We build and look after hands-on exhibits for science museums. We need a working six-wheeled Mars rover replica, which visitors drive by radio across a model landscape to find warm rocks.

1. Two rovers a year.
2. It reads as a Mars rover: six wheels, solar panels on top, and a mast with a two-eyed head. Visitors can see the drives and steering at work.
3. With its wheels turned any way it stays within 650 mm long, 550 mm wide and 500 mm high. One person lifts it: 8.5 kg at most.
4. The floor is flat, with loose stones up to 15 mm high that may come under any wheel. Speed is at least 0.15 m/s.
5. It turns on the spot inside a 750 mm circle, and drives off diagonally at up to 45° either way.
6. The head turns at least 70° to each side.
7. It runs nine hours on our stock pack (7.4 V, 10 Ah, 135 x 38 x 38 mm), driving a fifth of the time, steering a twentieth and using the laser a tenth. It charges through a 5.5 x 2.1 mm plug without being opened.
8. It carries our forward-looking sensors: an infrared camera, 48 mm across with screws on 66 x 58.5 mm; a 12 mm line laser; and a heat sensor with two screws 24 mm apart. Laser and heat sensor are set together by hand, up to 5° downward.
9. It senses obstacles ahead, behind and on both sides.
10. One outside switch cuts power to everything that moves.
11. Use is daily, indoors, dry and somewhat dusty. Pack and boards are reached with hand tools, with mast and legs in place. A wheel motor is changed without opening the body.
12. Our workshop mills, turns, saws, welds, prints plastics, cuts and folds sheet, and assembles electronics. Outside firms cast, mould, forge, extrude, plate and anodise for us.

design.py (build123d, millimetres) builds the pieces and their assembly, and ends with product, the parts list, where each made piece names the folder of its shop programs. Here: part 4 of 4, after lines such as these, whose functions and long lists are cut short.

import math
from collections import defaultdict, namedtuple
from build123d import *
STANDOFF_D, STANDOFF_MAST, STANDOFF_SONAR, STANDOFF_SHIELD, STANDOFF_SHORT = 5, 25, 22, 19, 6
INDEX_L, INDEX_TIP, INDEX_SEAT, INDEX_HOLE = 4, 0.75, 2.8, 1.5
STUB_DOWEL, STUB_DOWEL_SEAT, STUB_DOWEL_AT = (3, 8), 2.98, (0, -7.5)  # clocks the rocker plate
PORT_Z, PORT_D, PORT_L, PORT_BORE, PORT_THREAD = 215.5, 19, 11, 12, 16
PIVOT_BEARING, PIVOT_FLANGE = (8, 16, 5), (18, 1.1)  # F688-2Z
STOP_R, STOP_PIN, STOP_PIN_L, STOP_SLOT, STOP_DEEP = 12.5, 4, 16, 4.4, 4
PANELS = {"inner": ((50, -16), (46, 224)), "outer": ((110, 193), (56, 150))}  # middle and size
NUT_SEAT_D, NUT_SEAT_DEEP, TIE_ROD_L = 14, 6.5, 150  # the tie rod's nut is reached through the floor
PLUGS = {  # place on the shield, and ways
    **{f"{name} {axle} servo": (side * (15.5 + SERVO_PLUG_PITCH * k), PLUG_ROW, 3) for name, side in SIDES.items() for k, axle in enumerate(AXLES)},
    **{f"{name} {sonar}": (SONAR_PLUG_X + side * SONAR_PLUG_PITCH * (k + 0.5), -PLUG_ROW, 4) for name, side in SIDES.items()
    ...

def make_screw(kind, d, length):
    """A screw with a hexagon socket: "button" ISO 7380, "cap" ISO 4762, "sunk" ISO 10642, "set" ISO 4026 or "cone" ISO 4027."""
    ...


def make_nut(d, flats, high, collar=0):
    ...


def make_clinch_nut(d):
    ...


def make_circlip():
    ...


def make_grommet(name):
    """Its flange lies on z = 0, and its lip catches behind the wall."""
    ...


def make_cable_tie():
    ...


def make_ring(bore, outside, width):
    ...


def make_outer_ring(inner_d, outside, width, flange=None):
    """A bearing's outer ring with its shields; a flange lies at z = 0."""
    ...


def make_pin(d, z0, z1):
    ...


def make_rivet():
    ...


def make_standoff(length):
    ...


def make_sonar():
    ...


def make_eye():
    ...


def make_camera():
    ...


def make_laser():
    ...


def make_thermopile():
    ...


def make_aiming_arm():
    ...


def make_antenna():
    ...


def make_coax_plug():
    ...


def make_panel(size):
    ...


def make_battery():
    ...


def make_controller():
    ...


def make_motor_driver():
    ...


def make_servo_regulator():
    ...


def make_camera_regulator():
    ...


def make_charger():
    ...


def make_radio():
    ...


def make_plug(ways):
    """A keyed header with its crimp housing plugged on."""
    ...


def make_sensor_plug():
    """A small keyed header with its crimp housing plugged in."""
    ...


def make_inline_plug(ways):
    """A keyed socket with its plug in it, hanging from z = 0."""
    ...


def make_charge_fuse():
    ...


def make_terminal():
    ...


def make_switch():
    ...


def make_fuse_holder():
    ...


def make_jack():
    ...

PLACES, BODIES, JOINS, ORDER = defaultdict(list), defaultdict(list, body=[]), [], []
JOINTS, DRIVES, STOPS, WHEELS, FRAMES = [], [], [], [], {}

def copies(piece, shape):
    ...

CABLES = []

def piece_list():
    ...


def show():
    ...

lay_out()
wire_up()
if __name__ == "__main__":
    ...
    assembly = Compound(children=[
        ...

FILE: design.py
        *copies("Pivot bearing inner", make_ring(PIVOT_BEARING[0], 10.6, PIVOT_BEARING[2])),  # Pivot bearing inner
        *copies("Pivot bearing outer", make_outer_ring(10.6, *PIVOT_BEARING[1:], PIVOT_FLANGE)),  # Pivot bearing outer
        *copies("Sonar", make_sonar()),  # Sonar
        *copies("Eye", make_eye()),  # Eye
        *copies("Camera", make_camera()),  # Camera
        *copies("Laser", make_laser()),  # Laser
        *copies("Thermopile", make_thermopile()),  # Thermopile
        *copies("Aiming arm", make_aiming_arm()),  # Aiming arm
        *copies("Antenna", make_antenna()),  # Antenna
        *copies("Solar panel inner", make_panel(PANELS["inner"][1])),  # Solar panel inner
        *copies("Solar panel outer", make_panel(PANELS["outer"][1])),  # Solar panel outer
        *copies("Battery", make_battery()),  # Battery
        *copies("Controller", make_controller()),  # Controller
        *copies("Motor driver", make_motor_driver()),  # Motor driver
        *copies("Servo regulator", make_servo_regulator()),  # Servo regulator
        *copies("Camera regulator", make_camera_regulator()),  # Camera regulator
        *copies("Charger", make_charger()),  # Charger
        *copies("Radio", make_radio()),  # Radio
        *copies("Plug 2-way", make_plug(2)),  # Plug 2-way
        *copies("Plug 3-way", make_plug(3)),  # Plug 3-way
        *copies("Plug 4-way", make_plug(4)),  # Plug 4-way
        *copies("Sensor plug", make_sensor_plug()),  # Sensor plug
        *copies("Servo plug", make_inline_plug(3)),  # Servo plug
        *copies("Solar plug", make_inline_plug(2)),  # Solar plug
        *copies("Coax plug", make_coax_plug()),  # Coax plug
        *copies("Charge fuse", make_charge_fuse()),  # Charge fuse
        *copies("Terminal block", make_terminal()),  # Terminal block
        *copies("Main switch", make_switch()),  # Main switch
        *copies("Fuse holder", make_fuse_holder()),  # Fuse holder
        *copies("Charge jack", make_jack()),  # Charge jack
        *copies("Standoff M3x25", make_standoff(STANDOFF_MAST)),  # Standoff M3x25
        *copies("Standoff M3x22", make_standoff(STANDOFF_SONAR)),  # Standoff M3x22
        *copies("Standoff M3x19", make_standoff(STANDOFF_SHIELD)),  # Standoff M3x19
        *copies("Standoff M3x6", make_standoff(STANDOFF_SHORT)),  # Standoff M3x6
        *copies("Tie rod", make_pin(5, -TIE_ROD_L, 0)),  # Tie rod
        *copies("Stop dowel", make_pin(STOP_PIN, 0, STOP_PIN_L)),  # Stop dowel
        *copies("Rocker dowel", make_pin(STUB_DOWEL[0], 0, STUB_DOWEL[1])),  # Rocker dowel
        *copies("Circlip", make_circlip()),  # Circlip
        *copies("Rivet", make_rivet()),  # Rivet
        *copies("Washer M6", make_ring(6.4, 12, 1.6)),  # Washer M6
        *copies("Locknut M6", make_nut(6, 10, 5.2, 1.8)),  # Locknut M6
        *copies("Washer M5", make_ring(5.3, 10, 1)),  # Washer M5
        *copies("Locknut M5", make_nut(5, 8, 4.7, 1.5)),  # Locknut M5
        *copies("Clinch nut M2.5", make_clinch_nut(2.5)),  # Clinch nut M2.5
        *copies("Clinch nut M3", make_clinch_nut(3)),  # Clinch nut M3
        *copies("Cable tie", make_cable_tie()),  # Cable tie
        *copies("Leg grommet", make_grommet("Leg grommet")),  # Leg grommet
        *copies("Motor grommet", make_grommet("Motor grommet")),  # Motor grommet
        *copies("Lid grommet", make_grommet("Lid grommet")),  # Lid grommet
        *copies("Mast grommet", make_grommet("Mast grommet")),  # Mast grommet
        *copies("Head grommet", make_grommet("Head grommet")),  # Head grommet
        *copies("Thin nut M6", make_nut(6, 10, 3)),  # Thin nut M6
        *copies("Thin nut M8", make_nut(8, 13, 4)),  # Thin nut M8
        *copies("Thin nut M12", make_nut(12, 18, 6)),  # Thin nut M12
        *copies("Port nut", make_nut(PORT_THREAD, 19, 3)),  # Port nut
        *copies("Button screw M2.5x5", make_screw("button", 2.5, 5)),  # Button screw M2.5x5
        *copies("Button screw M3x4", make_screw("button", 3, 4)),  # Button screw M3x4
        *copies("Button screw M3x5", make_screw("button", 3, 5)),  # Button screw M3x5
        *copies("Button screw M3x6", make_screw("button", 3, 6)),  # Button screw M3x6
        *copies("Button screw M3x8", make_screw("button", 3, 8)),  # Button screw M3x8
        *copies("Button screw M3x10", make_screw("button", 3, 10)),  # Button screw M3x10
        *copies("Button screw M3x12", make_screw("button", 3, 12)),  # Button screw M3x12
        *copies("Button screw M3x16", make_screw("button", 3, 16)),  # Button screw M3x16
        *copies("Button screw M4x10", make_screw("button", 4, 10)),  # Button screw M4x10
        *copies("Button screw M4x25", make_screw("button", 4, 25)),  # Button screw M4x25
        *copies("Cap screw M2.5x6", make_screw("cap", 2.5, 6)),  # Cap screw M2.5x6
        *copies("Cap screw M2.5x14", make_screw("cap", 2.5, 14)),  # Cap screw M2.5x14
        *copies("Cap screw M3x6", make_screw("cap", 3, 6)),  # Cap screw M3x6
        *copies("Cap screw M3x8", make_screw("cap", 3, 8)),  # Cap screw M3x8
        *copies("Cap screw M3x12", make_screw("cap", 3, 12)),  # Cap screw M3x12
        *copies("Cap screw M3x16", make_screw("cap", 3, 16)),  # Cap screw M3x16
        *copies("Cap screw M3x35", make_screw("cap", 3, 35)),  # Cap screw M3x35
        *copies("Countersunk screw M3x8", make_screw("sunk", 3, 8)),  # Countersunk screw M3x8
        *copies("Set screw M3x5", make_screw("set", 3, 5)),  # Set screw M3x5
        *copies("Cone screw M3x4", make_screw("cone", 3, INDEX_L)),  # Cone screw M3x4
    ])
    product = {
        "name": "Six-wheeled Mars rover replica",
        "yearly": 2,
        "pieces": piece_list(),
        "bodies": dict(BODIES),
        "joins": JOINS,
        "joints": sorted(JOINTS, key=lambda joint: "bogie" not in joint["name"]),
        "stops": STOPS,
        "drives": DRIVES,
        "rolls": {"along": [0, -1, 0], "wheels": WHEELS},
        # Rails
        #   7.4 V, 10 A at rated load and 24 A with every drive stalled: battery, slow 15 A fuse, main switch (the stop: it cuts every rail),
        #     then both motor drivers and both regulators; 2.5 mm2 leads throughout
        #   6 V, 15 A: servo regulator to the shield's terminal block; seven servos at 1.8 A stall, each behind its own 2 A resettable fuse (F1 to F7)
        #   5 V, 2.5 A: camera regulator to the camera. 5 V, 0.5 A: U3 on the shield for controller, thermopile and, filtered, sonars and eyes
        #   3.3 V, 0.2 A: U1 for the radio. 3.3 V, 0.3 A: U2 for the laser
        #   charge: jack and four solar panels, each behind its diode, to the charger; 8.4 V and 2 A from its fuse through a 3 A fuse on the pack
        # Drives and sensors
        #   wheel motors: a channel each, three on either driver, by a two-core leg lead; the duty is capped to give 6 V and the current to 2.4 A.
        #     The controller reads each current, and stops a motor that takes over 0.8 A for 2 s. Each wheel runs at the speed of its own path,
        #     and rolls round its steering axis as it is steered, which is done at 150 degrees a second at most
        #   drivers: a serial line each (D14 and D15, D18 and D19), by a three-core lead; they also report the battery's voltage for the cut-off
        #   steering and pan servos: outputs D2 to D5 and D10 to D12, each by a three-core lead from its plug
        #   eight sonars and two eyes: an analogue input and a trigger output each, so that they fire in turn; each by a four-core lead from its plug
        #   laser: Q1 on output D8, two-core lead. Thermopile: I2C, four-core lead
        #   radio and camera: one coaxial lead each to the two antennas. There are no brakes, encoders or fans
        "cables": CABLES,
        "order": ORDER,
        "show": show(),
        # The watts are the mean of a museum day, converters' losses included: camera 2.2, controller, radio and sensors 1.2, drivers and servos at
        #   rest 1.0, driving on the level (9 W) a fifth of the time 1.8, steering (28 W) a twentieth 1.4, laser (1.6 W) a tenth 0.2; 7.8 in all.
        #   Driven without a pause, the 74 Wh pack lasts about 4.5 hours
        "spec": {"grams": 6500, "volts": 7.4, "watts": 8.2, "run_hours": 9},
    }
